We supply plant-protection equipment to spray contractors, who treat small, steep or wet fields where a tractor can't go.
They ask for a battery-powered crop-sprayer quadcopter that two people can run from a pickup truck.

1. Payload: 16 litres of spray liquid, taken as 16 kg.
2. Spraying: at least 4 L/min through the contractors' own stock of 110-015 flat-fan tips (0.6 L/min each at 3 bar), over a strip at least 4 m wide.
3. Endurance: a 10-minute flight that empties the tank, on one battery charge.
4. Reserve for gusts and pull-ups: full thrust at least 1.75 times the take-off weight.
5. Mass: no more than 30 kg with battery and without liquid, so that two people can carry it.
6. Transport: folds by hand, without tools, to fit 1.5 x 1.0 m of truck bed. Nothing may swing on a rough track, nor in flight.
7. Turnaround: one person in gloves restores liquid and charge in two minutes, without tools.
8. Landing: takes a touchdown at 0.5 m/s on hard ground, with a full tank, without lasting bends.
9. Environment: crop chemicals, dust, drizzle, and rinsing after each day's work.
10. Volume: 400 a year.
11. Cost: works cost of at most EUR 4,000 without the battery.
12. The maker is a sheet-metal and machining shop. It can't make composite parts, and the budget covers six mould tools at most.

**Design reasoning**

**What the air and the ground ask**

With the battery I allow 25.4 kg, so take-off is 41.4 kg, or 406 N. Summing the pieces one by one gives a heavier estimate, 28.7 kg, so I check thrust against 44.7 kg as well. At 1.75 times that weight each rotor must lift 192 N. I size everything for 210 N.

Induced power falls as the propeller grows. I choose 864 mm. The mean of a flight that empties the tank is then about 5,100 W, and 5,100 x 0.17 h = 867 Wh. At 700 mm it would be about 5,100 x 864 / 700 = 6,300 W and 1,070 Wh, which leaves only 70 Wh of the 1,140 Wh pack to land on. Neighbouring rotors stand at least 1,212 mm apart, which leaves 348 mm between their discs.

**Liquid through the frame, not on top of it**

A tank filled in place needs a hose or can held over the machine. A tank that lifts out can be swapped for a full one, so it suits the two-minute turnaround.

Set wholly on the deck, 16 litres over a 340 x 290 mm footprint would stand 160 mm deep, with its centre about 110 mm above the arms. I hang a sump through the frame instead. It holds about 7 litres, and brings the liquid's centre close to the arms' height. The price is ground clearance. On legs 278 mm high the outlet bowl would end 49 mm above the ground, where it could catch on stubble and tip the machine. The legs are 338 mm high, and the bowl ends at 109 mm.

Electronics sit at the nose, the tank in the middle and the battery at the tail.

**Arms that fold past a tank and a battery**

Four equal arms on pins at the frame's corners would be the obvious layout. The rear pair would then need plates that run about 200 mm further aft, round the battery. Folded forward, at the same height, they would meet the front pair.

I put both pins of a side ahead of the tank's sump, 180 mm apart. The front arm is 570 mm long and the rear one 851 mm. All fold aft, the rear pair first by 18 degrees, then the front pair by 106 degrees.

The long arm costs moment: 210 N x 851 mm = 179 N m, against 120 N m at the front. Between plates whose mid-planes lie 54.5 mm apart, that is 3.3 kN in each 2.5 mm plate. A 16 mm pin spreads it to 3,300 / (16 x 2.5) = 82 MPa.

The tubes are 40 mm across. At the knuckle's mouth the rear one, with a 1.5 mm wall, sees 172 N m / 1,683 mm3 = 102 MPa; the front one, with 1.2 mm, sees 82 MPa. Carbon at these walls would save about 0.5 kg over the four. It would be dearer and bought in, so the cost aim decides for 6061-T6.

**Locks that a finger can free**

Each arm carries a sprung pin that drops into a reamed hole of the bottom plate, open and folded. Its stem runs in a slot between the holes; pushed up, it frees the arm.

The motor's 9.5 N m reaction loads the rear lock, 100 mm from the hinge, with 95 N, and the front one, at 36 mm, with 264 N. The short front radius magnifies play: 0.05 mm in the hole is 0.8 mm at the rotor. The rear lock sits in a saddle on a collar, which slides along the tube until pin and hole agree.

**Rotors without gears**

| | Needed | Given |
|---|---|---|
| Torque in loaded hover, 3,150 rpm | 4.75 N m | 5.4 N m rated |
| Torque at 210 N, 4,400 rpm | 102 A x 0.091 = 9.3 N m | 9.5 N m peak |
| Voltage at 210 N | 45.7 V | 51.8 - 4 x 102 A x 0.014 ohm = 46.1 V |

Direct drive saves a gearbox. A 6201 bearing below takes the lift, and a 6001 above slides under a wave spring. Cooling air enters through the pod's floor and leaves under the bell's shut roof, which is the fan.

The blades fold on steel sleeves between hub and strap, so the clamping screws carry no shear. I estimate a blade at 99 g with its centre 186 mm out: 0.099 x 0.186 x 461² = 3.9 kN at full speed. A fresh pack could drive the rotors faster, so the controllers are capped at 4,400 rpm.

Nobody can reach the pack's switch past turning rotors, so the remote control has a guarded stop. Its line runs from the receiver to all four controllers on a pin of its own, past the flight controller's processor, and they brake the rotors with 2 N m. From 4,400 down to 500 rpm that takes 409 rad/s x 0.01 kg m2 / 2 N m = 2 s. I estimate that the blades then swing ahead by 40 degrees; at 103 they would meet the hub's screws. Below 500 rpm the rotors run out freely. The stop is to be tested with the blades on.

**Where the six moulds go**

Five are used: canopy and rim in ASA, two hands of blade in glass-filled nylon, and a roto-moulded HDPE tank. The power board's box is small and sintered from PA12, which needs no mould.

The frame is laser-cut: 2.5 mm plates on 8 mm rails, cross members and blocks, with tabs that locate them. The plates' tab slots are 8.6 mm wide, for stock that comes thick. The battery cage is 1.5 mm sheet. Knuckles, pods, hubs, skid sockets and saddles are milled; pins and shafts are turned from stainless steel. The skids are single lengths of bent 20 x 2 mm tube.

**Bought units, leads and liquid**

Motor kits, controllers, pumps, battery, flight electronics, radar, camera and nozzle bodies are bought. The pack is 14S, 22 Ah.

Seven tips would meet 4 L/min; for symmetry I use eight, two under each rotor, where they spread widest. Each pump feeds one side with 2.4 L/min and can give 3.5.

Main leads are 16 mm2 and arm leads 6 mm2. In each arm, leads and hose pass the hinge pin on opposite sides, into loops that the fold draws out. A self-sealing coupling lets the tank come off with liquid in it.

**Building it, and getting back in**

Rails and blocks go on the bottom plate first, then the sensors, power board and pumps. The deck closes the frame. Arms arrive with motor and lance fitted, slide in between the plates, and take their hinge pins from below and their lock pins from above. Their plugs go in through windows in the deck, and a lid then covers the power board. Cage, skids, canopy, rim and propellers follow.

The tank drops in between acetal guides and is held by two pull-out plungers. The battery slides down eight strips onto a fixed plug, and a third plunger catches it.

**Against the brief**

The model below still lacks one change, stiffer blades, and they hold up its release. The four straps for the folded propellers are loose, and aren't drawn.

- Payload, 16 litres: met. The tank holds about 7 litres in the sump, 1.5 in the belly, 7.8 in the shoulder and 1.4 in the crown, 17.7 in all.
- Flow: 8 x 0.6 = 4.8 L/min, if each pump holds 3 bar at 2.4 L/min: to be tested. So is the strip's width, which depends on downwash.
- Endurance: to be tested. 867 Wh of 1,140 at the allowed mass, and about 1,000 Wh at the heavier estimate, which leaves 140 Wh to land on. A 19 Ah pack would be 1 kg lighter, but the flight would take about 950 of its 984 Wh and leave only 34.
- Thrust: 4 x 210 = 840 N is 2.1 times the allowed weight and 1.92 times the heavier one. To be tested; the voltage margin is only 0.4 V, and a part-used pack gives less. At the brief's 30 kg it is still 840 / (46 x 9.81) = 1.86 times. But loaded hover then takes 4.75 x 46 / 41.4 = 5.3 N m of the 5.4 rated, so the motors' heat must be tested too. By the square of speed, though, the hover's 101.5 N at 3,150 rpm becomes only 198 N at 4,400, or 1.755 times at 30 kg. The stiffer blades' lift at the cap must be worked out before release.
- Mass: to be weighed. I allow 25.4 kg; the heavier estimate, 28.7 kg, leaves 1.3 kg for stiffer blades.
- Folded size: met, 1.30 x 0.85 m over canopy, pods and hubs, of the 1.5 x 1.0 m allowed.
- Nothing swings: met. The arms lock at both ends of their fold. Only friction and the motors' magnets hold the folded propellers, so four hook-and-loop straps, 25 mm wide, come with the machine and are closed by hand round arm and blades. In a jolt of 5 g two blades pull with 2 x 0.099 x 5 x 9.81 = 10 N, which such a strap holds easily. With an estimated 2 kg at the rotor, the jolt loads a front lock with 2 x 5 x 9.81 x 570 / 36 = 1.6 kN. Toward the 5.6 mm slot only the hole's shoulders bear: 1,600 / ((10 - 5.6) x 2.5) = 145 MPa in the plate; 6061-T6 yields at 240.
- Turnaround: no tools needed; the two minutes are to be tested.
- Touchdown: to be tested. I estimate that the skids stay elastic to 0.6 m/s; beyond that they bend first, and unbolt. Their height costs up to 338 / 278 = 1.22 times the moment of the lower legs, and the 2 mm wall is 464 / 375 = 1.24 times as strong as one of 1.5 mm.
- Environment: the power board is sealed, the controllers potted and the windings coated. Rinsing is to be tested, and so are dust, drizzle and crop chemicals: solvents can crack the polycarbonate cases and ASA covers, and swell the polyurethane hoses.
- Volume and tooling: five moulds of the six allowed, so tooling is met. Volume isn't shown: the shop's hours for 400 machines a year, with 1,600 pods to mill, have to be worked out.
- Cost: not costed. Bought units and shop hours have yet to be added up against the EUR 4,000. Aluminium arms, direct drive, laser-cut frame parts and few moulds serve it.

Two weak spots remain. I estimate blade flutter at 4,730 rpm in warm, wet nylon, close above the cap of 4,400 rpm. A safe gap is missed: the first mouldings need a spin test, and the blades must be stiffened until it shows one. Whether a thicker section or a stiffer grade does that, and what it adds to the pull on the hub, has to be worked out. The outlet bowl can still catch on stubble taller than 109 mm and tip the machine, so the handbook tells the pilot to land on barer ground. That leaves the hazard open: the buyer must say how tall the stubble stands, and if it is taller, the legs must grow or the sump shrink.

design.py (build123d, millimetres) builds the pieces and their assembly, and ends with product, the parts list, where each made piece names the folder of its shop programs. Its other words: bodies: what moves as one, the first standing still; joins: how the copies of a body hold; joints: a tree, each at 0 in the pose drawn; stops: copies that meet at the end of a range; springs: their two ends; cables: drawn only; order: each copy with the way it comes from, and how far; show: about six seconds of the product at work; carries: the load of its use; yearly: how many are made in a year; spec: the ratings, loads, sizes and flows of such a product; drives: what moves each axis; tools: tool points with their payload; balances: it walks, flies, swims or balances. Part 1 of 4:

FILE: design.py
"""Crop sprayer quadcopter, 16 litres. The nose points to -x; the origin lies on the floor, midway between the rotors."""
import math
from collections import defaultdict, namedtuple
from contextlib import contextmanager
from functools import cache

from build123d import *
from build123d.topology import topo_explore_connected_faces


SIDES = (-1, 1)  # left, right
UP, DOWN, AFT, FORE, RIGHT, LEFT = (0, 0, 1), (0, 0, -1), (1, 0, 0), (-1, 0, 0), (0, 1, 0), (0, -1, 0)
STAND, HANG = (Align.CENTER, Align.CENTER, Align.MIN), (Align.CENTER, Align.CENTER, Align.MAX)
PITCH = {3: 0.5, 4: 0.7, 5: 0.8, 6: 1, 8: 1.25}  # ISO metric coarse
CLEAR = {3: 3.4, 4: 4.5, 5: 5.5, 6: 6.4}  # ISO 273 medium, and close for M6
CLINCH = (4.2, 0.9, 6.3, 1.5)  # self-clinching nut M3: shank and body, across and high
CHAMFER = 0.5  # lead-in of bores and shafts

# ---- Frame: two plates on two rails, three cross members and two side blocks
ARM_Z, GAP, PLATE = 396, 52, 2.5  # height of the arms' axes, room between the plates, their thickness
FLOOR_Z, CEILING_Z = ARM_Z - GAP / 2, ARM_Z + GAP / 2
BELLY_Z, DECK_Z = FLOOR_Z - PLATE, CEILING_Z + PLATE
WEB, WEB_OVER = 8, 0.4  # thickness of rails, cross members and side blocks, and the room left for plate that comes thicker
WELL_X, WELL_Y = -70, 96  # the opening that the tank's sump drops through
PLATE_END, STRIP_Y = 103, 135
PLATE_OUTLINE = [(-472, 85), (-448, 134), (-310, 160), (-85, 160), (-50, STRIP_Y), (PLATE_END, STRIP_Y), (PLATE_END, WELL_Y), (WELL_X, WELL_Y)]
RAIL_Y, RAIL_FROM, RAIL_TO = 109, -438, 212
RAIL_OUT = RAIL_Y + WEB / 2
RAIL_WINDOWS = [(-404, -371), (-327, -248), (-238, -198), (-182, -96), (-64, -51), (-37, 12), (56, 72), (134, 196)]
WINDOW_H, WEB_SCREW_Z = 36, 15
RAIL_SCREWS, RAIL_TOP_SCREWS = (-412, -305, -225, -190, -90, 90), (-45, 20)
CROSS_X, CROSS_L, CROSS_SCREW_Y = (-426, -76, 100), 2 * RAIL_Y - WEB, 84
CROSS_WINDOWS = [(-76, -48), (-33, 33), (48, 76)]
SIDE_BLOCK_FROM, SIDE_BLOCK_L, SIDE_BLOCK_SCREWS = 23, 110, (-40, 40)  # it lies along the folded front arm, and is its stop
TAB, END_TAB, TAB_PLAY, RAIL_TABS = (20, 2.3), (12, 4), 0.2, (-385, -140)  # tabs locate rails and side blocks in the plates, and cross members in the rails
TAB_SLOT = WEB + TAB_PLAY + WEB_OVER  # one side of a slot locates its tab, and the other has the room for thicker plate
BELLY_WINDOWS = [(-102, 57, 24, 34), (-146, 0, 32, 46), (-360, 50, 60, 64), (-449, 0, 24, 140)]  # x, y, length, width: suction hoses, battery leads, small leads, drain
HOSE_RISERS, HOSE_HOLE = [(-204, 88), (-150, 90)], 12  # where the front and the rear hose go up into the frame, and the hole of their grommets
BOARD_X, RISER_X = -192, -280
LID, LID_SCREWS = [(-61, 78), (0, 78), (0, 104), (70, 104)], [(-40, 72), (63, 84)]  # half its outline, and its screws, from the board's middle
DECK_WINDOWS = [(-279, 52, 40, 68), (BOARD_X, 0, 110, 130), (-162, 0, 48, 198), (-103, 0, 34, 140), (-449, 0, 24, 140)]  # for leads and front plugs, the power board, the rear plugs, and two for lightness
WELL_PLAY, GUIDE_T, GUIDE_FROM, GUIDE_SCREWS = 1, 6, 62, [(-57, 100.5), (84, 100.5)]  # the acetal guides that line the well
TANK_LATCH_X, TANK_POCKET = 44, (30, 10, 6, 0.7)  # an index plunger in each rail stands in a pocket of the sump: length, height, depth, play under the pin

# ---- Arms. Along an arm, X points outward from its hinge pin
FRONT_PIN, FRONT_SWEEP, FRONT_ARM, FRONT_FOLD = (-280, 140), 124.5, 570, 106  # pin, heading from the tail, length to the rotor, folding angle
REAR_PIN, REAR_SWEEP, REAR_ARM, REAR_FOLD = (-100, 140), 33.5, 851, 18  # all four fold toward the tail, the rear pair first
TUBE_D, TUBE_WALLS, TUBE_TAIL = 40, {FRONT_ARM: 1.2, REAR_ARM: 1.5}, 16
KNUCKLE_W, KNUCKLE_H, KNUCKLE_R, KNUCKLE_NOSE, KNUCKLE_BORE = 48, 51.2, 26, 32, 40.1  # the bore leaves a glue line round the tube
KNUCKLE_BOLT_X, KNUCKLE_BOLT_Z, KNUCKLE_SINK, KNUCKLE_CORNER = 17, 14, 2.5, 3
PIN_D, PIN_PLAY, PIN_HEAD, PIN_BORE, PIN_WASHER = 16, 0.03, (22, 2.5, 19), (12, 46), (20, 6.4, 1.5)  # head: across, high, over its flats
BUSH_D, BUSH_L, BUSH_FLANGE, BUSH_SINK = 18, 12, 24, 0.7  # steel-backed bushes
# Each arm carries a sprung lock pin. Its land drops into a hole of the bottom plate at each end of the fold; pushed up by its stem, which runs in a slot between the two, it frees the arm.
LOCK_D, LOCK_L, LOCK_LAND, LOCK_STEM, LOCK_TAIL_D, LOCK_PLAY, LOCK_TRAVEL = 12, 18, (10, 3), (5, 9.5), 6, 0.05, 4  # land and stem: across, and how far under the shoulder they end
LOCK_SLOT, LOCK_RIM, LOCK_BOSS, LOCK_PLUG_H, STOP_PLAY = 5.6, 11, 9, 4.5, 0.05  # the slot, and the plate and the boss round the pin; a rear arm passes its lock holes by the stop's play
HORN_PLAY, BLOCK_PLAY = 0.5, 0.35  # locked, a front knuckle stands so far off its stops: the rail when open, the side block when folded
LOCK_SPRING = {"wire": 0.8, "outer": 11, "active_coils": 7, "free_length": 45}  # 8 N, and 10 N pushed in
HORN_R, HORN_BLEND, REAR_LOCK_AT, STOP_AT = 36, 7.2, (96, -29), (83, -27)  # the front lock sits in a horn of the knuckle; the rear lock and its stop pin sit in the saddle
HOSE_EXIT, HOSE_SLOT, LEAD_Y, HOSE_Y = 172, (38, 11), 12, -12.5  # the slot, from the rotor; leads and hose pass the hinge pin on either side
COLLAR_X, COLLAR_T, COLLAR_R, COLLAR_H, COLLAR_SCREW_Z, SLIT = 120, 12, 25, 72, 30.5, 1
COLLAR_EARS, COLLAR_BACK, MILL_R = (6.5, 11), (29, 23), 3.2  # the back: from the tube's axis, and half its height
SADDLE_SCREW = (24.5, 17)
DOWEL_D, DOWEL_L, DOWEL_OUT, DOWEL_PRESS = 5, 10, 3, 0.02  # one keys the collar to its tube, one is the rear arm's stop; their seats are reamed under size
KEY_SLOT = (7, DOWEL_D + 0.1)  # in the tube: it lets the collar be set along the arm, and keeps it from turning

# ---- Motor pod. Its origin is on the rotor's axis, level with the arm's
POD_D, POD_LOW, POD_TOP, POD_FLOOR, POD_ROOM, POD_EDGE, POD_STEP = 100, -23, 12, -18, 92, 5, (5.5, 3)  # the step round the underside: in and up
NECK_W, NECK_END, TUBE_END, NECK_BLEND, CABLE_WAY = 48, -104, -58, 10, (26, -13)  # width and floor of the way from the tube to the cup
LUG_W, LUG_END, LUG_SLOPE = 58, -83, 7  # the lugs that take the clamp's screws
CLAMP_WALL, CLAMP_FLANGE, CLAMP_SCREW_X, CLAMP_SCREW_Y, POD_BOLT_X = 2.5, 4, (-99, -89), 25.2, (-82, -66)
MOUNT_R, MOUNT_BOSS, LAMP_X = 40, 12, -52
# Cooling air enters by the pod's floor, passes the controller, the base and the stator's slots, and is flung out of the slot under the bell's roof, where it meets the spray's way in.
POD_VENTS, BASE_VENTS, VENT_SPREAD = (38, 9), (35.5, 13), 18  # circle and size; they stand this many degrees each side of the axes
BASE_D, BASE_Z, STATOR_SEAT, STATOR_Z, BASE_TOP = 94, 7, 36, 19, 44
STATOR_D, STATOR_H, STATOR_SLOTS, COIL_END, COIL_GAP, MAGNETS, AIR_GAP = 88, 20, 24, 4, 1.6, 28, 0.5
SHAFT_D, SHAFT_HEAD, SHAFT_PRESS = 12, (16, 3), 0.04
Bearing = namedtuple("Bearing", "z d width hub fit")  # hub: outside of the inner ring; fit: of its seat
FIXED, FLOATING, PRELOAD_ROOM = Bearing(9.7, 32, 10, 18.4, -0.02), Bearing(33, 28, 8, 17.1, 0.02), 1.4  # 6201-2RS below, in N7, takes the lift; 6001-2RS above slides under a wave spring
CIRCLIP, PRELOAD_SPRING = (33.7, 1.2, 1.3), (27.6, 23, 0.3)  # DIN 472 32: groove, thickness, groove width; the spring: outside, bore, sheet
PHASE_R, PHASE_PIN, PHASE_BUSH = 26, (5.5, 9), 9  # three contacts in the base plug into the controller as the motor goes on: across, and how deep
BELL_LOW, BELL_TOP, BELL_WALL, BELL_ROOF = 13, 53, 1.5, 8
FAN, FAN_SLOT = (8, 34.5, 24, 5.5), (41, 3.15)  # pockets under the roof: count, circle, size, depth; the slot that opens them: inner radius, width
RING_Z, RING_H = 17, 24  # the magnet ring
HUB_PCD, HUB_L, HUB_W, HUB_D, HUB_T, STRAP_T = 31, 116, 24, 42, 10, 4  # propeller face: four M3 on a 31 circle
BLADE_PIVOT, ROOT_T, ROOT_R, ROOT_DRAFT, BLADE_WASHER = 30, 14, 13, 1, 1
SLEEVE_D, SLEEVE_PLAY, SLEEVE_SEAT, ROOT_BUSH_D = 10, 0.04, 2, 15  # the sleeve stands in a seat of the hub and one of the strap, so that the screw carries no shear
WAVE_ROOM = 0.85  # the gap that a blade's wave washer presses in: free it stands 2 high, flat 0.5
BLADE_SWING = 103  # each way, until the root meets a screw of the hub
BLADE_Z = BELL_TOP + HUB_T + BLADE_WASHER + ROOT_T / 2
# from the pivot: span, leading edge across and up, chord, pitch angle, thickness, land at the leading edge
BLADE_ROWS = [*((span, ROOT_R, 0, 2 * ROOT_R, 0, ROOT_T, ROOT_T) for span in (0, ROOT_R)), (22, 13, 0.3, 26.5, 1.5, 13.2, 10), (32, 14, 1.2, 29, 5, 11.4, 5.5), (45, 16.5, 3, 35, 11, 9.4, 2.6), (65, 21, 6, 47, 16.5, 6.6, 1.4),
              (95, 25, 9, 66, 17, 6.4, 1.2), (125, 26, 10, 73, 16, 6.3, 1.2), (195, 24, 11, 67, 11.5, 5.9, 1.2), (295, 18, 12, 50, 8, 4, 1.2), (365, 12, 12, 34, 6.5, 2.1, 1.2), (390, 7, 11, 24, 6, 1.8, 1.2), (402, -3, 7, 10, 6, 1.5, 1.2)]
BLADE_CRESTS = [(span, 1 / 3 if span < 95 else 0.2) for span, *_ in BLADE_ROWS]  # where along its chord a section is thickest: well forward beyond the neck, against flutter
NECK_CORES = [[(0, 1.5), (68, 5.5), (68, 16), (28, 9), (0, 9)], [(0, -9), (38, -9.6), (68, -8), (68, 1.3), (0, -2.7)]]  # two pockets in each face of the neck leave three ribs on a web
NECK_WEB, NECK_CORE_R, EYE_WALL = 4, (2.5, 1), 2  # the web, the pockets' corners and tips, and the wall that they leave behind the bush
BLADE_TAIL, BLADE_CAMBER = 0.4, 0.035  # the land at the trailing edge is so much thinner
ESC_D, ESC_H, ESC_SCREW_Y = 66, 18, 27
SOCKET_FLANGE, SOCKET_D, SOCKET_L, SOCKET_PCD, SOCKET_BORE, SOCKET_SCREW = (40, 11.5), 24, 63, 32, 44, 52
LANCE_D, LANCE_WALL, LANCE_L, LANCE_SLOT = 18, 1.5, 92, (56, 22, 10)
LANCE_Z = POD_LOW - SOCKET_L + SOCKET_BORE
VALVE_Z, FORK_DROP, FORK_ANGLE, CAP_SEAT = LANCE_Z - LANCE_L, 71, 38, 31

# ---- Skids, in their own leaning plane: centres of the bends, and which way each turns
SKID_D, SKID_WALL, SKID_R, SKID_LEAN, SKID_Z = 20, 2, 50, 20, 348  # high enough to keep the outlet bowl off stubble
SKID_RISE = (SKID_Z - SKID_D / 2) / math.cos(math.radians(SKID_LEAN))
SKID_BENDS = [(-375, SKID_RISE - SKID_R, 1), (-440, SKID_RISE - 101, 1), (-402, SKID_R, 1), (-192, 38, -1), (274, SKID_R, 1), (60, SKID_RISE - SKID_R, 1)]
SKID_ENDS, SKID_BOLTS, SHOE_W, SHOE_BORE = (-328, 11), ((-363, -337), (20, 48)), 26, 20.2
FRONT_SHOE, REAR_SHOE, SHOE_DEPTH, SHOE_TAIL = (-373, -323), (-56, 58), (33, 41), (-45, 6)
SHOE_SLIT = 1.5  # through both walls of the front shoe's socket, so that its two upright bolts clamp the tube
CLIP_AT = (2, -20)  # on the rear shoe: the screw of the clip that carries the battery leads

# ---- Battery cage, tank guard and camera bracket, of sheet
SHEET, CAGE_X, CAGE_L, CAGE_W, CAGE_LOW, CAGE_FLANGE = 1.5, 165, 122, CROSS_L, 176, 16
CAGE_H, CAGE_SCREW_IN, CAGE_SCREW_Z, CAGE_HANG_X, CAGE_HANG_Y = CEILING_Z - CAGE_LOW, 10, (26, 110, 188), (126, 204), 40.5
SLOT_FIRST, SLOT_PITCH, SLOT_ROWS, SLOT_H, SLOT_COLUMNS, LOCK_Z = 42, 18.5, 11, 10, ((68, 38), (18, 26)), 65
GUARD_X, GUARD_W, GUARD_H, GUARD_WING, GUARD_LIP, GUARD_SCREW = -68, 180, 116, (52, 11), (24, 120), (-18, 40)
MOUNT_X, MOUNT_W, MOUNT_H, MOUNT_T, MOUNT_TOP, MOUNT_FOOT = -405, 70, 86, 2.5, 23, 42
CAMERA, CAMERA_Z, LAMP_Y, RADAR, RADAR_X = (38, 124, 40), 303, 41, (72, 88, 18), -396
BATTERY, BATTERY_R, BATTERY_HEAD, BATTERY_PADS = (108, 196, 204), 12, 12, (28, 78)  # the pack stands low in the cage
HANDLE, PACK_GROOVE, PACK_CATCH = (18, 90, 32, 9), (48, 19), (16, 5, 20, 7)  # handle: width, opening, bar; the groove that passes the plug, one way round only; catch: width, height, ramp, hole
STRIP, STRIP_Z, STRIP_SCREW_Z, STRIP_AT, STRIP_MITRE = (8, 5), (14, 200), (30, 186), (34, 40), 60  # eight acetal strips guide the pack: section, ends, screws, place on the sides and on the ends
PLUG, PLUG_BOSS, PLUG_Z, PLUG_SCREW_X, CONTACT = (44, 22.5, 30), (26, 10), 188, 18, (8, 9, 7, 89)  # the plug on the cage's right wall; contacts: across, high, x, y
CATCH_HOLE, CATCH_KNURL, CATCH_PIN, CATCH_TRAVEL, CATCH_BODY, CATCH_KNOB = 8, 8.09, 6, 6, (11, 9), (16, 5)  # the spring plunger in the rear wall

# ---- Tank, from its seat on the frame. Each block: side outline, half section, half plan (or None), edge radius
PAD, PAD_AT, PAD_SIZE = 3, [(-12, 108), (55, 108)], (44, 20)
TANK_Z, TANK_WALL, TANK_DRAFT, TANK_FLOOR, TANK_POST = DECK_Z + PAD, 3, 1.5, 32, (-215, 90)
TANK_BLOCKS = [
    ([(-244, TANK_FLOOR), (97, TANK_FLOOR), (97, 98), (60, 130), (-244, 126)], [(157, 20), (157, 114), (112, 131)], [(-244, 134), (-195, 158), (30, 158), (97, 143)], 12),  # shoulder
    ([(-241, 90), (78, 90), (78, 108), (18, 145), (-241, 145)], [(104, 80), (104, 112), (88, 146)], None, 10),  # crown
    ([(-238, 110), (-110, 110), (-175, 160), (-238, 157)], [(78, 100), (78, 135), (56, 161)], None, 9),  # brow
    ([(-70, 0), (95, 0), (95, 60), (-190, 60)], [(120, 0), (150, 46), (150, 61)], [(-190, 151), (30, 151), (95, 135)], 8),  # belly
    ([(-66, -279), (93, -279), (93, 30), (-66, 30)], [(30, -284), (91, -274), (91, 31)], None, 10),  # sump
    ([(-235, 120), (-140, 120), (-140, 206), (-158, 206), (-235, 158)], [(21, 110), (21, 215)], None, 9),  # the handle's front leg
    ([(-166, 184), (10, 184), (-20, 211), (-156, 208), (-166, 202)], [(18, 170), (18, 220)], None, 8),  # the handle
    ([(-150, 80), (58, 80), (58, 118), (42, 128), (-66, 127), (-150, 106)], [(156, 70), (156, 121), (116, 131)], [(-150, 157), (29, 157), (58, 150)], 7)]  # the step in the shoulder's edge
TANK_BLEND, TANK_CREASES = 2, [(13, 90, 1), (72, 21, 119), (-22, 5, 185), (-141, 6, 144), (-141, 5, 185), (25, 58, 135), (-201, 18, 155)]  # sump, filler and handle blend in
FILLER_AT, FILLER_LEAN, FILLER_D, FILLER_L, FILLER_THREAD, FILLER_BORE = (54, 191), 35, 124, 120, (120, 5, 18), 97  # mouth; thread: major, pitch, length
BASKET, GASKET_BORE = (96, 60, 103, 1.2), 104  # the filler's sieve: across, deep, flange, wall
RIDGE, RIDGE_FROM, RIDGE_TURNS, RIDGE_PLAY = (2, 3.6, 1.4), -4, 2, 0.3  # the moulded thread: height, width at root and crest
CAP_D, CAP_H, CAP_ROOF, NECK_EDGE = 134, 24, 5, 1.5
OUTLET_X, OUTLET_Z, OUTLET_THREAD, OUTLET_BORE = 12, -296, (42, 2, 14), 24
OUTLET_SEAT, SPIGOT_BORE = OUTLET_Z + OUTLET_THREAD[2], 18  # the boss that the spigot is welded to
BOWL_D, BOWL_TOP, BOWL_LOW, BOWL_ROOM, BOWL_PORT_Z, GASKET = 52, 12, -22, 24, -11, (2, 2.4)  # gasket: fitted and free
TICK_Y, TICK_L, TICK, TICKS, SLOPE_TICKS = -89, 14, (1.5, 0.5), (14, 49, 63, 76, 90), (104, 113, 122)

# ---- Canopy: arches that fan out round a line across the body. Rows: angle from upright; the radius at crest, ridge, valley, shoulder and side; half the hump's width; the step of the band along the crest
CANOPY_AT, CANOPY_WALL, CANOPY_Y, CANOPY_TAPER, CANOPY_HUB = (-200, 310), 2.4, 178, 6.5, 60  # the side walls run straight, without a tuck under
CANOPY_ROWS = [(-4, 263, 260, 226, 221, 186, 92, 0), (10, 269, 266, 232, 227, 192, 92, 0), (20, 276, 273, 243, 238, 202, 92, 1), (30, 286, 282, 254, 246, 206, 92, 3), (40, 298, 292, 266, 254, 210, 92, 3),
               (50, 311, 304, 279, 265, 220, 92, 3), (60, 326, 316, 294, 280, 240, 92, 2), (68, 340, 327, 305, 292, 258, 92, 0), (72, 348, 332, 309, 296, 265, 92, 0), (74, 336, 323, 304, 292, 265, 84, 0),
               (76, 324, 315, 300, 288, 263, 74, 0), (78, 322, 314, 300, 286, 262, 66, 0), (82, 333, 321, 307, 288, 262, 62, 0), (86, 337, 324, 310, 290, 262, 62, 0)]
CANOPY_STEP, HUMP_FLANK, VALLEY_Y, BAND_Y = 2, 9, 124, 40  # degrees from arch to arch; the width of the hump's flank; where the valley and the band's edge lie
CANOPY_TRIM = [(-50, 290), (-50, 218), (-11, 203), (-5, 112), (-122, 112), (-203, 102), (-218, 84), (-225, 58), (-360, 42), (-360, 290)]
CANOPY_SCREWS = [(-234, DECK_Z), (-440, FLOOR_Z)]  # x, and the face that the block stands on
BLOCK, BLOCK_L, BLOCK_R, BLOCK_SCREW_Z = (22, 14), (38, 28), 1, 6.5  # the bar, its rear and front length
BLOCK_SCREWS = dict(zip(BLOCK_L, ([(0, 19), (0, 31)], [(-6, 21), (6, 21)])))

# ---- Rear rim, from the arms' level
RIM_WALL, RIM_DRAFT, RIM_LOW = 2.5, 1, -70
RIM_PLAN = [(68, 157), (218, 157), (243, 143), (243, 92), (249, 62)]
RIM_TOP = [(60, 50), (74, 69), (95, 76), (102, 75), (163, 35), (260, 35)]
RIM_FACET, RIM_FACET_LEAN = [(270, 118), (243, 118), (231, 84), (239, 62)], 40  # the bevel along the top of the tail, with a notch each side: half its upper edge, and its lean from upright
RIM_HEM = [(60, -58), (101, -70), (128, -44), (215, -38), (260, -33)]
RIM_WINDOW, RIM_HORN_X, RIM_SCREW_X, RIM_SCREW_Z = (227, 102), 101, 80, (19, -55)
POST_LEG, POST_LOW, POST_SCREW_Y = 137, -62, 124

# ---- Units under the belly and on the deck
PUMP_AT, PUMP_BODY, PUMP_HEAD, PUMP_SCREWS, PUMP_PORTS, PUMP_INLET_Z = (-275, 60), (80, 76, 133), (92, 56, 54), (22, 20), (26, 46), -111
PUMP_HEAD_Z, PUMP_TAP = -71, 11
METER_X, METER_Z, RECEIVER_X = -102, 388, -192
BOARD, BOARD_HOLES, BOARD_POST = (100, 120, 3.2), (45, 55), 10  # the posts are clinched flush with the belly
BOX_WALL, BOX_PLAY, BOX_LOW, BOX_TOP, BOX_BOSS = 1.5, 0.5, -5.5, 21.5, 8  # the board's sealed box, from the board's underside; its roof clears the mated JST VH plugs, 16.5 high
BOX = tuple(size + 2 * (BOX_PLAY + BOX_WALL) for size in BOARD[:2])
ARM_SOCKETS = [*(((-BOX[0] / 2, s * 30), 180) for s in SIDES), *(((27, s * BOX[1] / 2), s * 90) for s in SIDES)]  # on the board: mouth, and the way it faces
XT90, XT90_PINS, XT90_PLUG, MAIN_PADS = (24, 21, 10.5), (-19, 5.5, 3.6), 20, (38, 11, 5.5)  # socket, its pins and their holes; plug; holes for the battery's leads
PUMP_OUTS, PMU_OUT, AUX_OUT, OUT_PITCH = [(-44, -9), (-44, 9)], (-15, -50), (-15, 50), 5
FC_AT, PMU_AT, HUB_AT, RADIO_AT, GNSS_AT, GNSS_POST = (-335, 0), (-340, -82), (-395, -58), (-365, 82), (-398, 0), 40

Arm = namedtuple("Arm", "name side pin heading length fold spin prop valve")
ARMS = [Arm("front left", -1, FRONT_PIN, FRONT_SWEEP, FRONT_ARM, FRONT_FOLD, -1, 28, 70),  # spin: 1 is counter-clockwise from above; prop, valve: the way they point
        Arm("front right", 1, FRONT_PIN, FRONT_SWEEP, FRONT_ARM, FRONT_FOLD, 1, 58, -70),
        Arm("rear left", -1, REAR_PIN, REAR_SWEEP, REAR_ARM, REAR_FOLD, 1, -1, 168),
        Arm("rear right", 1, REAR_PIN, REAR_SWEEP, REAR_ARM, REAR_FOLD, -1, 66, -168)]


def polar(r, degrees):
    return r * math.cos(math.radians(degrees)), r * math.sin(math.radians(degrees))


def circle_of(r, count, first=0):
    return [polar(r, first + 360 * k / count) for k in range(count)]


def both_sides(half):
    """A closed outline from its half at +y."""
    return [*half, *((x, -y) for x, y in reversed(half))]


def arm_place(arm):
    return Pos(arm.pin[0], arm.side * arm.pin[1], ARM_Z) * Rot(0, 0, arm.side * arm.heading)


def pod_place(arm):
    return arm_place(arm) * Pos(arm.length, 0, 0)


def knuckle_place(arm):
    """The knuckle is turned over where its bolts' heads would otherwise face the body."""
    return arm_place(arm) * Rot(180 * ((arm.side > 0) == (arm.pin == FRONT_PIN)), 0, 0)


def plan(place, *at):
    return point(place, *at)[:2]


def horn_angle(gap):
    """How far the horn points in toward the rail, with that gap between the two."""
    return math.degrees(math.asin((FRONT_PIN[1] - RAIL_OUT - LOCK_BOSS - gap) / HORN_R))


# Just past the open lock hole, the horn meets the rail.
HORN_AT = polar(HORN_R, FRONT_SWEEP - 180 - horn_angle(HORN_PLAY))


def swung(arm, at, fold=0):
    """Where a point of the knuckle's plan lies, with the arm folded so far."""
    pin = Pos(arm_place(arm).position)
    return plan(pin * Rot(0, 0, -arm.side * fold) * pin.inverse() * knuckle_place(arm), *at, 0)


def lock_spot(arm, fold=0):
    return swung(arm, HORN_AT if arm.pin == FRONT_PIN else REAR_LOCK_AT, fold)


def point(place, *at):
    return tuple(round(v, 4) for v in (place * Pos(*at)).position)


def way(place, along):
    return tuple(round(v, 6) for v in (place * Pos(*along)).position - place.position)


def facing(at, along):
    """The place of something that goes in at a point, its -Z along a direction."""
    return Location(Plane(origin=at, z_dir=-Vector(along)))


def side_block_place(side):
    folded = Pos(FRONT_PIN[0], side * FRONT_PIN[1], ARM_Z) * Rot(0, 0, side * (FRONT_SWEEP - FRONT_FOLD))
    return folded * Pos(SIDE_BLOCK_FROM + SIDE_BLOCK_L / 2, -side * (KNUCKLE_W / 2 + BLOCK_PLAY + WEB / 2), 0)


def canopy_side(x):
    return CANOPY_Y + (x - CANOPY_AT[0]) * math.tan(math.radians(CANOPY_TAPER))


def canopy_block_place(x, z, side):
    """On the canopy's inner face, with +Y pointing inward."""
    return Pos(x, side * canopy_side(x), z) * Rot(0, 0, side * CANOPY_TAPER + 180 * (side > 0)) * Pos(0, CANOPY_WALL, 0)


# ---- Holes. d is the drill; tap and ream give the finished size, which reaches down to "length"
Bore = namedtuple("Bore", "at along d depth tap ream length pitch flat", defaults=(0, 0, 0, 0, False))


def drilled(d, at, along, depth):
    return Bore(at, along, d, depth)


def sunk(d, at, along, depth):
    return Bore(at, along, d, depth, flat=True)


def tapped(size, at, along, length, pitch=0):
    pitch = pitch or PITCH[size]
    return Bore(at, along, round(size - pitch, 1), length + 3 * pitch, tap=size, length=length, pitch=pitch)


def reamed(size, at, along, length):
    return Bore(at, along, round(size - (0.2 if size < 13 else 0.5), 1), length + 0.6, ream=size, length=length)


@cache
def hole_shape(d, depth, size, length, flat):
    """What drill, tap and reamer take away together, from z = 0 downward."""
    top = [(size / 2, 0.02), (size / 2, -length), (d / 2, -length)] if length else [(d / 2, 0.02)]
    return Solid.revolve(Face(Wire.make_polygon([(r, 0, z) for r, z in [(0, 0.02), *top, (d / 2, -depth), (0, -depth - 0.3 * d * (not flat))]])), 360, Axis.Z)


def drill(holes):
    """Cuts a table of holes from the part that is being built."""
    tools = [facing(hole.at, hole.along) * hole_shape(hole.d, hole.depth, hole.tap or hole.ream, hole.length, hole.flat) for hole in holes]
    if tools:
        add(tools, mode=Mode.SUBTRACT)


def turned(outline):
    """The half section (radius, height) of a round piece, for revolve."""
    with BuildSketch(Plane.XZ) as section:
        Polygon(*outline, align=None)
    return section.sketch


def through_rows(rows, at):
    """The row at a value of the first column, on curves that pass through all rows and never overshoot them."""
    rates = [[(v - u) / (b[0] - a[0]) for u, v in zip(a, b)] for a, b in zip(rows, rows[1:])]
    slopes = [rates[0], *([2 * p * q / (p + q) if p * q > 0 else 0 for p, q in zip(a, b)] for a, b in zip(rates, rates[1:])), rates[-1]]
    k = min(max(sum(row[0] <= at for row in rows) - 1, 0), len(rows) - 2)
    h = rows[k + 1][0] - rows[k][0]
    t = (at - rows[k][0]) / h
    return [(1 + 2 * t) * (1 - t) ** 2 * a + t * (1 - t) ** 2 * h * p + t * t * (3 - 2 * t) * b + t * t * (t - 1) * h * q for a, b, p, q in zip(rows[k], rows[k + 1], slopes[k], slopes[k + 1])]


# ================================================================ Canopy, tank, rim, skids and blades

def canopy_arch(angle):
    """Points (y, radius) of the arch at that angle, from one side wall over the crest to the other."""
    _, crest, ridge, valley, shoulder, side, ridge_y, band = through_rows(CANOPY_ROWS, angle)
    wall = lambda r: canopy_side(CANOPY_AT[0] - r * math.sin(math.radians(angle)))
    foot_y, crown = ridge_y + HUMP_FLANK, lambda y: crest - band - (crest - band - ridge) * (y / ridge_y) ** 2
    half = [(wall(side - 12), side - 12), (wall(side), side), (wall(side + 12), side + 12), (wall(shoulder) - 8, shoulder - 2), (VALLEY_Y, (2 * valley + shoulder) / 3), (foot_y + 3, valley),
            (foot_y - 2, (3 * valley + ridge) / 4), (ridge_y + 3, ridge - 2), (ridge_y - 10, crown(ridge_y - 10)),
            *((BAND_Y + dy, crown(BAND_Y + dy) + band * (dy < 0)) for dy in (7, 2, -2, -7))]
    guide = [*half, (0, crest), *((-y, r) for y, r in reversed(half))]
    blend = lambda t: ((1 - t) ** 3 / 6, (3 * t ** 3 - 6 * t * t + 4) / 6, (-3 * t ** 3 + 3 * t * t + 3 * t + 1) / 6, t ** 3 / 6)
    spots = [(k, t) for k in range(len(guide) - 3) for t in (0, 0.5)] + [(len(guide) - 4, 1)]
    return [tuple(sum(w * p[i] for w, p in zip(blend(t), guide[k:k + 4])) for i in (0, 1)) for k, t in spots]


def canopy_section(angle, inset):
    """The closed arch at that angle, moved in by a wall's thickness measured square to the skin."""
    spot = lambda a, y, r: Vector(-r * math.sin(math.radians(a)), y, r * math.cos(math.radians(a)))
    arch, before, after = ([spot(a, *p) for p in canopy_arch(a)] for a in (angle, angle - 0.5, angle + 0.5))
    across, points = spot(angle + 90, 0, 1), []
    for k, p in enumerate(arch):
        normal = (arch[min(k + 1, len(arch) - 1)] - arch[max(k - 1, 0)]).cross(after[k] - before[k]).normalized()
        flat = normal - across * normal.dot(across)
        points.append(p - flat * (inset / flat.dot(flat)) * math.copysign(1, flat.dot(p - spot(angle, 0, CANOPY_HUB))))
    wall = lambda r: canopy_side(CANOPY_AT[0] - r * math.sin(math.radians(angle))) - inset / math.cos(math.radians(CANOPY_TAPER))
    side = points[0].dot(spot(angle, 0, 1))
    points[0], points[-1] = spot(angle, wall(side), side), spot(angle, -wall(side), side)
    feet = [spot(angle, s * wall(CANOPY_HUB), CANOPY_HUB) for s in (1, -1)]
    ways = [(points[0] - feet[0]).normalized() * 6, (feet[1] - points[-1]).normalized() * 6]
    top = Edge.make_spline(points, ways, parameters=list(range(len(points))), scale=False)
    return Wire([Edge.make_line(feet[0], points[0]), top, Edge.make_line(points[-1], feet[1]), Edge.make_line(feet[1], feet[0])])


@cache
def canopy_body(inset):
    return Solid.make_loft([canopy_section(angle, inset) for angle in range(CANOPY_ROWS[0][0], CANOPY_ROWS[-1][0] + 1, CANOPY_STEP)])


def canopy_trim():
    with BuildSketch(Plane.XZ) as trim:
        Polygon(*CANOPY_TRIM, align=None)
        fillet([v for v in trim.vertices() if min(math.dist((v.X, v.Y), c) for c in CANOPY_TRIM[1:7]) < 0.1], 8)
    return trim.sketch


CANOPY_HOLES = [drilled(CLEAR[4], point(Pos(-CANOPY_AT[0], 0, -CANOPY_AT[1]) * canopy_block_place(x, z, s), 0, -CANOPY_WALL, BLOCK_SCREW_Z), way(canopy_block_place(x, z, s), RIGHT), 4)
                for x, z in CANOPY_SCREWS for s in SIDES]


def make_canopy(holes=CANOPY_HOLES):
    """Moulded shell: a hump with a raised band along it, which ends in a beak and narrows to a chin, and a notch each side for the front arm."""
    with BuildPart() as canopy:
        add(canopy_body(0))
        extrude(canopy_trim(), amount=2 * CANOPY_Y, both=True, mode=Mode.INTERSECT)
        add(canopy_body(CANOPY_WALL), mode=Mode.SUBTRACT)
        drill(hole._replace(at=Vector(hole.at) - Vector(hole.along), depth=hole.depth + 1, flat=True) for hole in holes)
    return canopy.part


def tank_block(outline, section, plan, radius, inset):
    """A drafted block with all its edges rounded, less a wall's thickness."""
    lean, faces = math.tan(math.radians(TANK_DRAFT)), []
    for (x0, z0), (x1, z1) in zip(outline, outline[1:] + outline[:1]):
        out = Vector(z1 - z0, 0, x0 - x1).normalized()
        level = z0 == z1 and z0 in (0, TANK_FLOOR)  # the faces that it stands on stay level
        faces += [((x0, 0, z0), out)] if level else [((x0, 0, z0), out + Vector(0, s * lean, 0)) for s in SIDES]
    faces += [((0, s * y0, z0), Vector(0, s * (z1 - z0), y0 - y1)) for (y0, z0), (y1, z1) in zip(section, section[1:]) for s in SIDES]
    faces += [((x0, s * y0, 0), Vector(y0 - y1, s * (x1 - x0), 0)) for (x0, y0), (x1, y1) in zip(plan or [], (plan or [])[1:]) if y0 != y1 for s in SIDES]
    with BuildPart() as block:
        Box(1000, 1000, 1000)
        for at, out in faces:
            split(bisect_by=Plane(origin=Vector(at) - out.normalized() * radius, z_dir=out), keep=Keep.BOTTOM)
        offset(amount=radius - inset, kind=Kind.ARC)
    return block.part


def crease_near(body, at):
    """The nearest edge along which two faces meet at an angle."""
    for edge in body.edges().filter_by(lambda e: e.length > 1).sort_by(lambda e: (e @ 0.5 - Vector(at)).length):
        normals = [face.normal_at(edge @ 0.5) for face in map(Face, topo_explore_connected_faces(edge, body))]
        if len(normals) == 2 and normals[0].get_angle(normals[1]) > 45:
            return edge


FILLER_PLACE = Pos(FILLER_AT[0], 0, FILLER_AT[1]) * Rot(0, FILLER_LEAN, 0)


def thread_ridge(root, crest, start):
    """The filler's coarse thread, from a root radius to a crest radius, as half turns that run down from a height."""
    pitch, (_, wide, narrow), sunk_in = FILLER_THREAD[1], RIDGE, root + math.copysign(0.5, root - crest)
    with BuildPart() as half:
        with BuildLine() as path:
            Helix(pitch, pitch / 2, root)
        sweep(turned([(sunk_in, -wide / 2 - 0.3), (crest, -narrow / 2), (crest, narrow / 2), (sunk_in, wide / 2 + 0.3)]), path=path.line, is_frenet=True)
    return [Pos(0, 0, start - k * pitch / 2) * Rot(0, 0, 90 + 180 * k) * half.part for k in range(1, 2 * RIDGE_TURNS + 1)]


SUMP, SUMP_Y, SUMP_R = [x for x, _ in TANK_BLOCKS[4][0][:2]], TANK_BLOCKS[4][1][1][0], TANK_BLOCKS[4][3]
PLUNGER_D, PLUNGER_PITCH, PLUNGER_PIN, PLUNGER_TRAVEL, PLUNGER_THREAD, PLUNGER_HEX, PLUNGER_KNOB = 12, 1.5, 6, 6, 20, (14, 7), (25, 24)  # index plunger M12 x 1.5


def tank_pocket(side, inset):
    """The dent in the sump whose lower edge a plunger's pin stands over."""
    length, height, depth, play = TANK_POCKET
    floor = Plane(origin=(TANK_LATCH_X, side * (SUMP_Y - depth - inset), ARM_Z - TANK_Z + (height - PLUNGER_PIN) / 2 - play), x_dir=AFT, z_dir=(0, side, 0))
    with BuildPart() as pocket:
        with BuildSketch(floor):
            RectangleRounded(length + 2 * inset, height + 2 * inset, 3 + inset)
        extrude(amount=depth + inset + 1, taper=-TANK_DRAFT)
        fillet(pocket.faces().sort_by(Axis(floor.origin, floor.z_dir))[0].edges(), 1 + inset)
    return pocket.part


@cache
def tank_body(inset=0):
    thread_d, thread_l = FILLER_THREAD[0] - 2 * RIDGE[0], FILLER_THREAD[2]
    with BuildPart() as filler:
        revolve(turned([(0, -inset), (thread_d / 2 - inset, -inset), (thread_d / 2 - inset, -thread_l - 2), (FILLER_D / 2 - inset, -thread_l - 8), (FILLER_D / 2 - inset, inset - FILLER_L), (0, inset - FILLER_L)]), Axis.Z)
        fillet(filler.edges().group_by(Axis.Z)[-1], NECK_EDGE)
    with BuildPart() as body:
        for block in TANK_BLOCKS:
            add(tank_block(*block, inset))
        add(FILLER_PLACE * filler.part)
        with Locations((OUTLET_X, 0, OUTLET_SEAT + inset)):
            Cone(OUTLET_THREAD[0] / 2 + 1 - inset / 4, OUTLET_THREAD[0] / 2 + 13, 7, align=STAND)
        for at in TANK_CREASES:
            fillet(crease_near(body.part, at), TANK_BLEND + inset)
        add([tank_pocket(s, inset) for s in SIDES], mode=Mode.SUBTRACT)
        if not inset:
            add([FILLER_PLACE * ridge for ridge in thread_ridge(thread_d / 2, FILLER_THREAD[0] / 2, RIDGE_FROM)])
    return body.part


def tick_plane(z):
    """The drafted rear face of the belly, of the shoulder, or of the slope above it, where the level scale runs."""
    outline, k = TANK_BLOCKS[0 if z > TANK_FLOOR else 3][0], 1 + (z in SLOPE_TICKS)
    (x0, z0), (x1, z1) = outline[k:k + 2]
    out = Vector(z1 - z0, 0, x0 - x1).normalized() - Vector(0, math.tan(math.radians(TANK_DRAFT)), 0)
    return Plane(origin=(x0 - (TICK_Y * out.Y + (z - z0) * out.Z) / out.X, TICK_Y, z), x_dir=(-out.Y, out.X, 0), z_dir=out)


def make_tank():
    """Roto-moulded, with a hollow handle, a filler that leans back and a sump that hangs through the frame."""
    with BuildPart() as tank:
        add(tank_body())
        add(tank_body(TANK_WALL), mode=Mode.SUBTRACT)
        with Locations(FILLER_PLACE):
            Cylinder(FILLER_BORE / 2, 4 * TANK_WALL, mode=Mode.SUBTRACT)
        with Locations((OUTLET_X, 0, OUTLET_SEAT)):
            Cylinder(OUTLET_BORE / 2, 4 * TANK_WALL, mode=Mode.SUBTRACT)
        for z in TICKS + SLOPE_TICKS:  # the level scale
            with BuildSketch(tick_plane(z)):
                SlotCenterToCenter(TICK_L, TICK[0])
            extrude(amount=TICK[1], both=True, mode=Mode.SUBTRACT)
    return tank.part


def rim_side(z):
    return RIM_PLAN[0][1] - (z - RIM_LOW) * math.tan(math.radians(RIM_DRAFT))


def rim_body(inset):
    with BuildPart() as body:
        with BuildSketch(Plane.XY.offset(RIM_LOW)):
            Polygon(*both_sides([(RIM_PLAN[0][0] - 2 * inset, RIM_PLAN[0][1]), *RIM_PLAN[1:]])[::-1], align=None)
            if inset:
                offset(amount=-inset, kind=Kind.INTERSECTION)
        extrude(amount=160, taper=RIM_DRAFT)
        with BuildSketch(Plane.XZ):
            Polygon(*RIM_TOP, (RIM_TOP[-1][0], 120), (RIM_TOP[0][0], 120), align=None)
            if inset:
                offset(amount=inset, kind=Kind.INTERSECTION)
        extrude(amount=200, both=True, mode=Mode.SUBTRACT)
        down, aft = polar(1, RIM_FACET_LEAN)
        with BuildSketch(Plane.XY.offset(RIM_TOP[-1][1])):
            Polygon(*both_sides(RIM_FACET), align=None)
            if inset:
                offset(amount=inset / down, kind=Kind.INTERSECTION)
        extrude(amount=40, dir=(aft, 0, -down), mode=Mode.SUBTRACT)
    return body.part


RIM_INWARD = polar(1, 180 + RIM_DRAFT)  # square to the drafted side
RIM_HOLES = [drilled(CLEAR[4], (RIM_SCREW_X, s * rim_side(z), z), (0, s * RIM_INWARD[0], RIM_INWARD[1]), 4) for z in RIM_SCREW_Z for s in SIDES]


def make_rim(holes=RIM_HOLES):
    """Faceted surround of the battery bay, open to the front, with a horn each side of the tank."""
    with BuildPart() as rim:
        add(rim_body(0))
        add(rim_body(RIM_WALL), mode=Mode.SUBTRACT)
        with BuildSketch(Plane.XZ):
            Polygon(*RIM_HEM, (RIM_HEM[-1][0], RIM_LOW - 10), (RIM_HEM[0][0], RIM_LOW - 10), align=None)
        extrude(amount=200, both=True, mode=Mode.SUBTRACT)
        with BuildSketch(Plane.XY.offset(RIM_TOP[-1][1] - 10)):
            inner = rim_side(80) - RIM_WALL - 0.5
            Polygon(*both_sides([(50, inner), (RIM_HORN_X, inner), (RIM_HORN_X, RIM_WINDOW[1]), RIM_WINDOW])[::-1], align=None)
        extrude(amount=60, mode=Mode.SUBTRACT)
        drill(holes)
    return rim.part


def skid_corners():
    """Where the straights of the skid meet, from its front end to its rear end."""
    lines = [((SKID_ENDS[0], SKID_RISE), math.pi)]
    for (x0, y0, t0), (x1, y1, t1) in zip(SKID_BENDS, SKID_BENDS[1:]):
        heading = math.atan2(y1 - y0, x1 - x0) - math.asin((t1 - t0) * SKID_R / math.hypot(x1 - x0, y1 - y0))
        lines.append(((x0 + t0 * SKID_R * math.sin(heading), y0 - t0 * SKID_R * math.cos(heading)), heading))
    lines.append(((SKID_ENDS[1], SKID_RISE), math.pi))
    corners = []
    for ((x0, y0), a), ((x1, y1), b) in zip(lines, lines[1:]):
        run = ((x1 - x0) * math.sin(b) - (y1 - y0) * math.cos(b)) / math.sin(b - a)
        corners.append((x0 + run * math.cos(a), y0 + run * math.sin(a)))
    return [lines[0][0], *corners, lines[-1][0]]


def skid_holes(side):
    """Two upright bolts and one across at each end, in the skid's own plane."""
    up, across = Vector(0, *polar(1, -side * SKID_LEAN)), Vector(0, *polar(1, 90 - side * SKID_LEAN))
    bolts = [(x, CLEAR[5], up * -1) for pair in SKID_BOLTS for x in pair] + [(sum(pair) / 2, CLEAR[4], across) for pair in SKID_BOLTS]
    return [drilled(d, tuple(Vector(x, SKID_RISE, 0) - along * SKID_D / 2), tuple(along), SKID_D + 1) for x, d, along in bolts]


def skid_place(side):
    return Pos(0, side * RAIL_Y, SKID_Z) * Rot(90 + side * SKID_LEAN, 0, 0) * Pos(0, -SKID_RISE, 0)


def make_skid(side):
    """One length of tube: two feet with an arch between them. The two hands differ only in the slant of their holes."""
    with BuildPart() as skid:
        with BuildLine() as path:
            FilletPolyline(*skid_corners(), radius=SKID_R)
        with BuildSketch(Plane(origin=(SKID_ENDS[0], SKID_RISE, 0), z_dir=FORE)):
            Circle(SKID_D / 2)
            Circle(SKID_D / 2 - SKID_WALL, mode=Mode.SUBTRACT)
        sweep(path=path.line)
        drill(skid_holes(side))
    return skid.part


BLADE_SPANS = [ROOT_R, 16, 20, 25, 31, 38, 47, 58, 72, 88, 106, 126, 150, 178, 210, 245, 280, 312, 340, 362, 378, 389, 397, 402]
BLADE_STEPS = [0, 0.05, 0.14, 0.31, 0.5, 0.75, 1]  # along the chord


def blade_section(span):
    """Points (y, z) of the upper and the lower face, from the leading to the trailing edge. At the root it is the eye's own section."""
    _, lead_y, lead_z, chord, pitch, thick, nose = through_rows(BLADE_ROWS, span)
    crest = through_rows(BLADE_CRESTS, span)[1]
    faces, foil, draft = ([], []), (ROOT_T - nose) / (ROOT_T - BLADE_ROWS[-1][-1]), nose / 2 * math.tan(math.radians(ROOT_DRAFT))
    for t in (0, 0.04, 0.13, 0.3, 0.5, 0.75, 1):
        land = nose - BLADE_TAIL * foil * t
        half = land / 2 + (thick - land) / 2 * ((t + 0.004) / crest) ** 0.5 * ((1 - t) / (1 - crest)) ** (0.5 / crest - 0.5) * (t > 0)
        y, z = polar(draft + t * (chord - 2 * draft), pitch)
        for face, s in zip(faces, (1, -1)):
            face.append((lead_y - y, lead_z - z + 4 * BLADE_CAMBER * foil * chord * t * (1 - t) + s * half))
    return faces

def blade_foil():
    wires = []
    for span in BLADE_SPANS:
        upper, lower = ([Vector(span, y, z) for y, z in face] for face in blade_section(span))
        out = Vector(0, (upper[0].Z - lower[0].Z) / 2 * math.tan(math.radians(ROOT_DRAFT)), 0)
        nose, tail = (upper[0] + lower[0]) / 2 + out, (upper[-1] + lower[-1]) / 2 - out
        wires.append(Wire([Edge.make_spline(upper, parameters=BLADE_STEPS), Edge.make_line(upper[-1], tail), Edge.make_line(tail, lower[-1]),
                           Edge.make_spline(lower, parameters=BLADE_STEPS), Edge.make_line(lower[0], nose), Edge.make_line(nose, upper[0])]))
    return Solid.make_loft(wires)


def blade_mean(span, rise=0):
    """Points midway between the two faces."""
    return [Vector(span, y, (z + under) / 2 + rise) for (y, z), (_, under) in zip(*blade_section(span))]


def neck_cores(side):
    """The pockets in the upper (1) or the lower face, from the web outward."""
    wires = []
    for span in range(0, 79, 6):
        floor, out = blade_mean(span, side * NECK_WEB / 2), side * ROOT_T
        rim = [floor[-1], (span, floor[-1].Y, out), (span, floor[0].Y, out), floor[0]]
        wires.append(Wire([Edge.make_spline(floor, parameters=BLADE_STEPS), *(Edge.make_line(a, b) for a, b in zip(rim, rim[1:]))]))
    with BuildPart() as cores:
        with BuildSketch(Plane.XY.offset(-side * NECK_WEB)) as pockets:
            for outline in NECK_CORES:
                Polygon(*outline, align=None)
            Circle(ROOT_BUSH_D / 2 + EYE_WALL, mode=Mode.SUBTRACT)
            fillet([v for v in pockets.vertices() if v.X > ROOT_BUSH_D / 2], NECK_CORE_R[0])
            fillet([v for v in pockets.vertices() if v.X < ROOT_BUSH_D / 2], NECK_CORE_R[1])
        extrude(amount=side * ROOT_T, taper=-ROOT_DRAFT)
        add(Solid.make_loft(wires), mode=Mode.INTERSECT)
    return cores.part


def make_blade(spin):
    """Twisted blade whose ribbed neck flows, without a step, out of an eye that is moulded round a bronze bush."""
    with BuildPart() as blade:
        with BuildSketch():
            SlotCenterPoint((ROOT_R, 0), (0, 0), 2 * ROOT_R)
        extrude(amount=ROOT_T / 2, taper=ROOT_DRAFT)
        mirror(about=Plane.XY)
        split(bisect_by=Plane.YZ.offset(BLADE_SPANS[0]), keep=Keep.BOTTOM)
        add(blade_foil())
        add([neck_cores(s) for s in SIDES], mode=Mode.SUBTRACT)
        Cylinder(ROOT_BUSH_D / 2, 2 * ROOT_T, mode=Mode.SUBTRACT)
        if spin < 0:
            mirror(about=Plane.XZ, mode=Mode.REPLACE)
    return blade.part


# ================================================================ Frame

HINGE_PINS = [plan(arm_place(arm), 0, 0, 0) for arm in ARMS]
LOCK_HOLES = [lock_spot(arm, fold) for arm in ARMS for fold in (0, arm.fold)]
SANDWICH_SCREWS = [*((x, s * RAIL_Y) for x in RAIL_SCREWS for s in SIDES), *((x, s * CROSS_SCREW_Y) for x in CROSS_X[:2] for s in SIDES),
                   *(plan(side_block_place(s), x, 0, 0) for x in SIDE_BLOCK_SCREWS for s in SIDES)]
POST_SCREWS = [(RIM_SCREW_X, s * POST_SCREW_Y) for s in SIDES]
DECK_SCREWS = SANDWICH_SCREWS + POST_SCREWS + [(x, s * RAIL_Y) for x in RAIL_TOP_SCREWS for s in SIDES]
PUMP_FIXINGS = [(PUMP_AT[0] + a * PUMP_SCREWS[0], s * PUMP_AT[1] + b * PUMP_SCREWS[1]) for s in SIDES for a in SIDES for b in SIDES]
BOARD_FIXINGS = [(BOARD_X + a * BOARD_HOLES[0], b * BOARD_HOLES[1]) for a in SIDES for b in SIDES]
METER_EAR, RECEIVER_EAR, MOUNT_SCREW = 17, 20, (-12, 22)
METER_FIXINGS, RECEIVER_FIXINGS = [(METER_X, s * METER_EAR) for s in SIDES], [(RECEIVER_X + s * RECEIVER_EAR, 0) for s in SIDES]
GUARD_FIXINGS, MOUNT_FIXINGS = ([(x + at[0], s * at[1]) for s in SIDES] for x, at in ((GUARD_X, GUARD_SCREW), (MOUNT_X, MOUNT_SCREW)))
BLOCK_FIXINGS = [[plan(canopy_block_place(x, z, s), *at, 0) for s in SIDES for at in BLOCK_SCREWS[length]] for (x, z), length in zip(CANOPY_SCREWS, BLOCK_L)]
GUIDE_FIXINGS = [(x, s * y) for x, y in GUIDE_SCREWS for s in SIDES]
LID_FIXINGS, BUFFER_FIXINGS = [(BOARD_X + x, s * y) for x, y in LID_SCREWS for s in SIDES], [(TANK_POST[0], s * TANK_POST[1]) for s in SIDES]
GROMMETS, KEY_HOLES = [(x, s * y) for x, y in HOSE_RISERS for s in SIDES], [at for at in PUMP_FIXINGS if at[0] > PUMP_AT[0]]  # a key reaches the pumps' other screws by the deck's windows
BELLY_CUTS = {CLEAR[3]: METER_FIXINGS + RECEIVER_FIXINGS + BLOCK_FIXINGS[1], CLEAR[4]: SANDWICH_SCREWS + POST_SCREWS + PUMP_FIXINGS + [(SHOE_TAIL[0], s * RAIL_Y) for s in SIDES],
              CLEAR[5]: [(x, s * RAIL_Y) for pair in SKID_BOLTS for x in pair for s in SIDES], HOSE_HOLE: GROMMETS}
DECK_CUTS = {CLEAR[3]: BLOCK_FIXINGS[0] + GUIDE_FIXINGS, CLEAR[4]: DECK_SCREWS + KEY_HOLES + [GNSS_AT], CLEAR[6]: BUFFER_FIXINGS, LOCK_D + 1: [lock_spot(arm) for arm in ARMS[:2]]}  # the front locks go in from above
PIN_HOLES = [reamed(PIN_D, (*at, PLATE), DOWN, PLATE + 1.5) for at in HINGE_PINS]
BELLY_HOLES = [*PIN_HOLES, *(reamed(LOCK_LAND[0], (*at, PLATE), DOWN, PLATE + 1.5) for at in LOCK_HOLES),
               *(drilled(CLINCH[0], (*at, PLATE), DOWN, PLATE + 0.5) for at in GUARD_FIXINGS + MOUNT_FIXINGS + BOARD_FIXINGS)]
DECK_HOLES = [*PIN_HOLES, *(drilled(CLINCH[0], (*at, PLATE), DOWN, PLATE + 0.5) for at in LID_FIXINGS)]


def fold_arc(arm, at):
    """The way of a point of the knuckle's plan as the arm folds."""
    return Edge.make_three_point_arc(*(swung(arm, at, arm.fold * part) for part in (0, 0.5, 1)))


def plate_flat(windows, cuts, locks=()):
    with BuildSketch() as flat:
        Polygon(*both_sides(PLATE_OUTLINE)[::-1], align=None)
        fillet(flat.vertices(), 4)
        for arm in locks:  # the stay that a lock pin rides on
            arc, pin = fold_arc(arm, HORN_AT if arm.pin == FRONT_PIN else REAR_LOCK_AT), plan(arm_place(arm), 0, 0, 0)
            sector = Wire([Edge.make_line(pin, arc @ 0), arc, Edge.make_line(arc @ 1, pin)])
            stay = Face(sector.offset_2d(LOCK_RIM))
            add(stay if stay.normal_at().Z > 0 else -stay)
            SlotArc(arc, LOCK_SLOT, mode=Mode.SUBTRACT)
            if arm.pin == REAR_PIN:
                SlotArc(fold_arc(arm, STOP_AT), DOWEL_D + 4 * STOP_PLAY, mode=Mode.SUBTRACT)
        for x, y, length, width in windows:
            with Locations(*((x, s * y) for s in SIDES)):
                RectangleRounded(length, width, 6, mode=Mode.SUBTRACT)
        for d, places in cuts.items():
            with Locations(*places):
                Circle(d / 2, mode=Mode.SUBTRACT)
        with Locations(*((x, s * (RAIL_Y + WEB_OVER / 2)) for x in RAIL_TABS for s in SIDES), *(side_block_place(s) * Pos(0, -s * WEB_OVER / 2, -ARM_Z) for s in SIDES)):
            Rectangle(TAB[0] + TAB_PLAY, TAB_SLOT, mode=Mode.SUBTRACT)
    return flat.sketch


def flat_piece(flat, thickness, holes=(), both=False):
    """A piece of one thickness, with holes drilled after cutting."""
    with BuildPart() as piece:
        extrude(flat, amount=thickness / (1 + both), dir=UP, both=both)
        drill(holes)
    return piece.part


def make_bottom_plate():
    return flat_piece(plate_flat(BELLY_WINDOWS, BELLY_CUTS, ARMS), PLATE, BELLY_HOLES)


def make_top_plate():
    return flat_piece(plate_flat(DECK_WINDOWS, DECK_CUTS), PLATE, DECK_HOLES)


def lid_flat():
    with BuildSketch() as flat:
        Polygon(*both_sides(LID)[::-1], align=None)
        fillet(flat.vertices(), 6)
        with Locations(*both_sides(LID_SCREWS)):
            Circle(CLEAR[3] / 2, mode=Mode.SUBTRACT)
    return flat.sketch


def make_deck_lid():
    """Covers the hatch, and keeps the tank's drips off the power board's box and plugs"""
    return flat_piece(lid_flat(), SHEET)


def web_flat(start, end, windows=(), tabs=(), end_tabs=(), slots=()):
    """An upright member between the plates, lying down: X along it, Y up."""
    with BuildSketch() as flat:
        with Locations(((start + end) / 2, 0)):
            Rectangle(end - start, GAP)
        for places, size, mode in ((tabs, (TAB[0], GAP + 2 * TAB[1]), Mode.ADD), (end_tabs, (2 * END_TAB[1], END_TAB[0]), Mode.ADD), (slots, (TAB_SLOT, END_TAB[0] + 2 * TAB_PLAY), Mode.SUBTRACT)):
            for x in places:
                with Locations((x, 0)):
                    Rectangle(*size, mode=mode)
        for a, b in windows:
            with Locations(((a + b) / 2, 0)):
                RectangleRounded(b - a, WINDOW_H, 6, mode=Mode.SUBTRACT)
    return flat.sketch


def rail_flat():
    return web_flat(RAIL_FROM, RAIL_TO, RAIL_WINDOWS, RAIL_TABS, slots=[x + math.copysign(WEB_OVER / 2, x) for x in CROSS_X])


def cross_flat():
    ends = -CROSS_L / 2, CROSS_L / 2
    return web_flat(*ends, CROSS_WINDOWS, end_tabs=ends)


def side_block_flat():
    return web_flat(-SIDE_BLOCK_L / 2, SIDE_BLOCK_L / 2, tabs=[0])


def edge_taps(size, places, sides=SIDES, length=9):
    return [tapped(size, (x, s * GAP / 2, 0), (0, -s, 0), length) for x in places for s in sides]


def face_taps(places):
    return [tapped(4, (x, s * WEB_SCREW_Z, WEB / 2), DOWN, WEB + 1.5) for x in places for s in SIDES]


RAIL_HOLES = [*edge_taps(4, RAIL_SCREWS + RAIL_TOP_SCREWS[:1], length=10), *edge_taps(4, RAIL_TOP_SCREWS[1:], [1]), *edge_taps(5, SKID_BOLTS[0] + SKID_BOLTS[1], [-1], 11), *face_taps(CAGE_HANG_X),
              *(drilled(CLEAR[4], (x, s * WEB_SCREW_Z, WEB / 2), DOWN, WEB + 0.5) for x in CROSS_X for s in SIDES), tapped(PLUNGER_D, (TANK_LATCH_X, 0, WEB / 2), DOWN, WEB + 3, PLUNGER_PITCH)]
CROSS_HOLES = [*edge_taps(4, (-CROSS_SCREW_Y, CROSS_SCREW_Y)), *face_taps((-CAGE_HANG_Y, CAGE_HANG_Y)), *(tapped(4, (s * CROSS_L / 2, z * WEB_SCREW_Z, 0), (-s, 0, 0), 10) for s in SIDES for z in SIDES)]
SIDE_BLOCK_HOLES = edge_taps(4, SIDE_BLOCK_SCREWS)


def make_rail():
    return flat_piece(rail_flat(), WEB, RAIL_HOLES, True)


def make_cross_member():
    return flat_piece(cross_flat(), WEB, CROSS_HOLES, True)


def make_side_block():
    return flat_piece(side_block_flat(), WEB, SIDE_BLOCK_HOLES, True)


GUIDE_HOLES = [tapped(3, (*at, GUIDE_T / 2), DOWN, GUIDE_T + 1) for at in GUIDE_SCREWS]


def guide_flat():
    front, rear, back = CROSS_X[1] + WEB / 2 + TAB_PLAY, CROSS_X[2] - WEB / 2 - TAB_PLAY, RAIL_Y - WEB / 2 - TAB_PLAY
    sump = lambda end, y: (SUMP[end] + SIDES[end] * (WELL_PLAY - y * math.tan(math.radians(TANK_DRAFT))), y)
    with BuildSketch() as flat:
        Polygon((front, GUIDE_FROM), sump(0, GUIDE_FROM), sump(0, SUMP_Y + WELL_PLAY), sump(1, SUMP_Y + WELL_PLAY), sump(1, GUIDE_FROM), (rear, GUIDE_FROM), (rear, back), (front, back), align=None)
        fillet(flat.vertices().group_by(Axis.Y)[1], SUMP_R + WELL_PLAY)
        fillet(flat.vertices().group_by(Axis.Y)[0] + flat.vertices().group_by(Axis.Y)[-1], 1)
    return flat.sketch


def make_tank_guide():
    """Takes one side and two corners of the sump, and keeps it off the plates' edges; the sump's round foot leads it in"""
    return flat_piece(guide_flat(), GUIDE_T, GUIDE_HOLES, True)


POST_HOLES = [*edge_taps(4, [POST_SCREW_Y]), *(tapped(4, (rim_side(z) + RIM_WALL * RIM_INWARD[0], z + RIM_WALL * RIM_INWARD[1], 0), (*RIM_INWARD, 0), 9) for z in RIM_SCREW_Z)]


def post_flat():
    back = RAIL_OUT + WEB_OVER
    with BuildSketch() as flat:
        Polygon((back, -GAP / 2), (POST_LEG, -GAP / 2), (POST_LEG, POST_LOW), (rim_side(POST_LOW) - RIM_WALL, POST_LOW), (rim_side(GAP / 2) - RIM_WALL, GAP / 2), (back, GAP / 2), align=None)
        fillet([v for v in flat.vertices() if abs(v.X - POST_LEG) < 0.1], 1.5)
    return flat.sketch
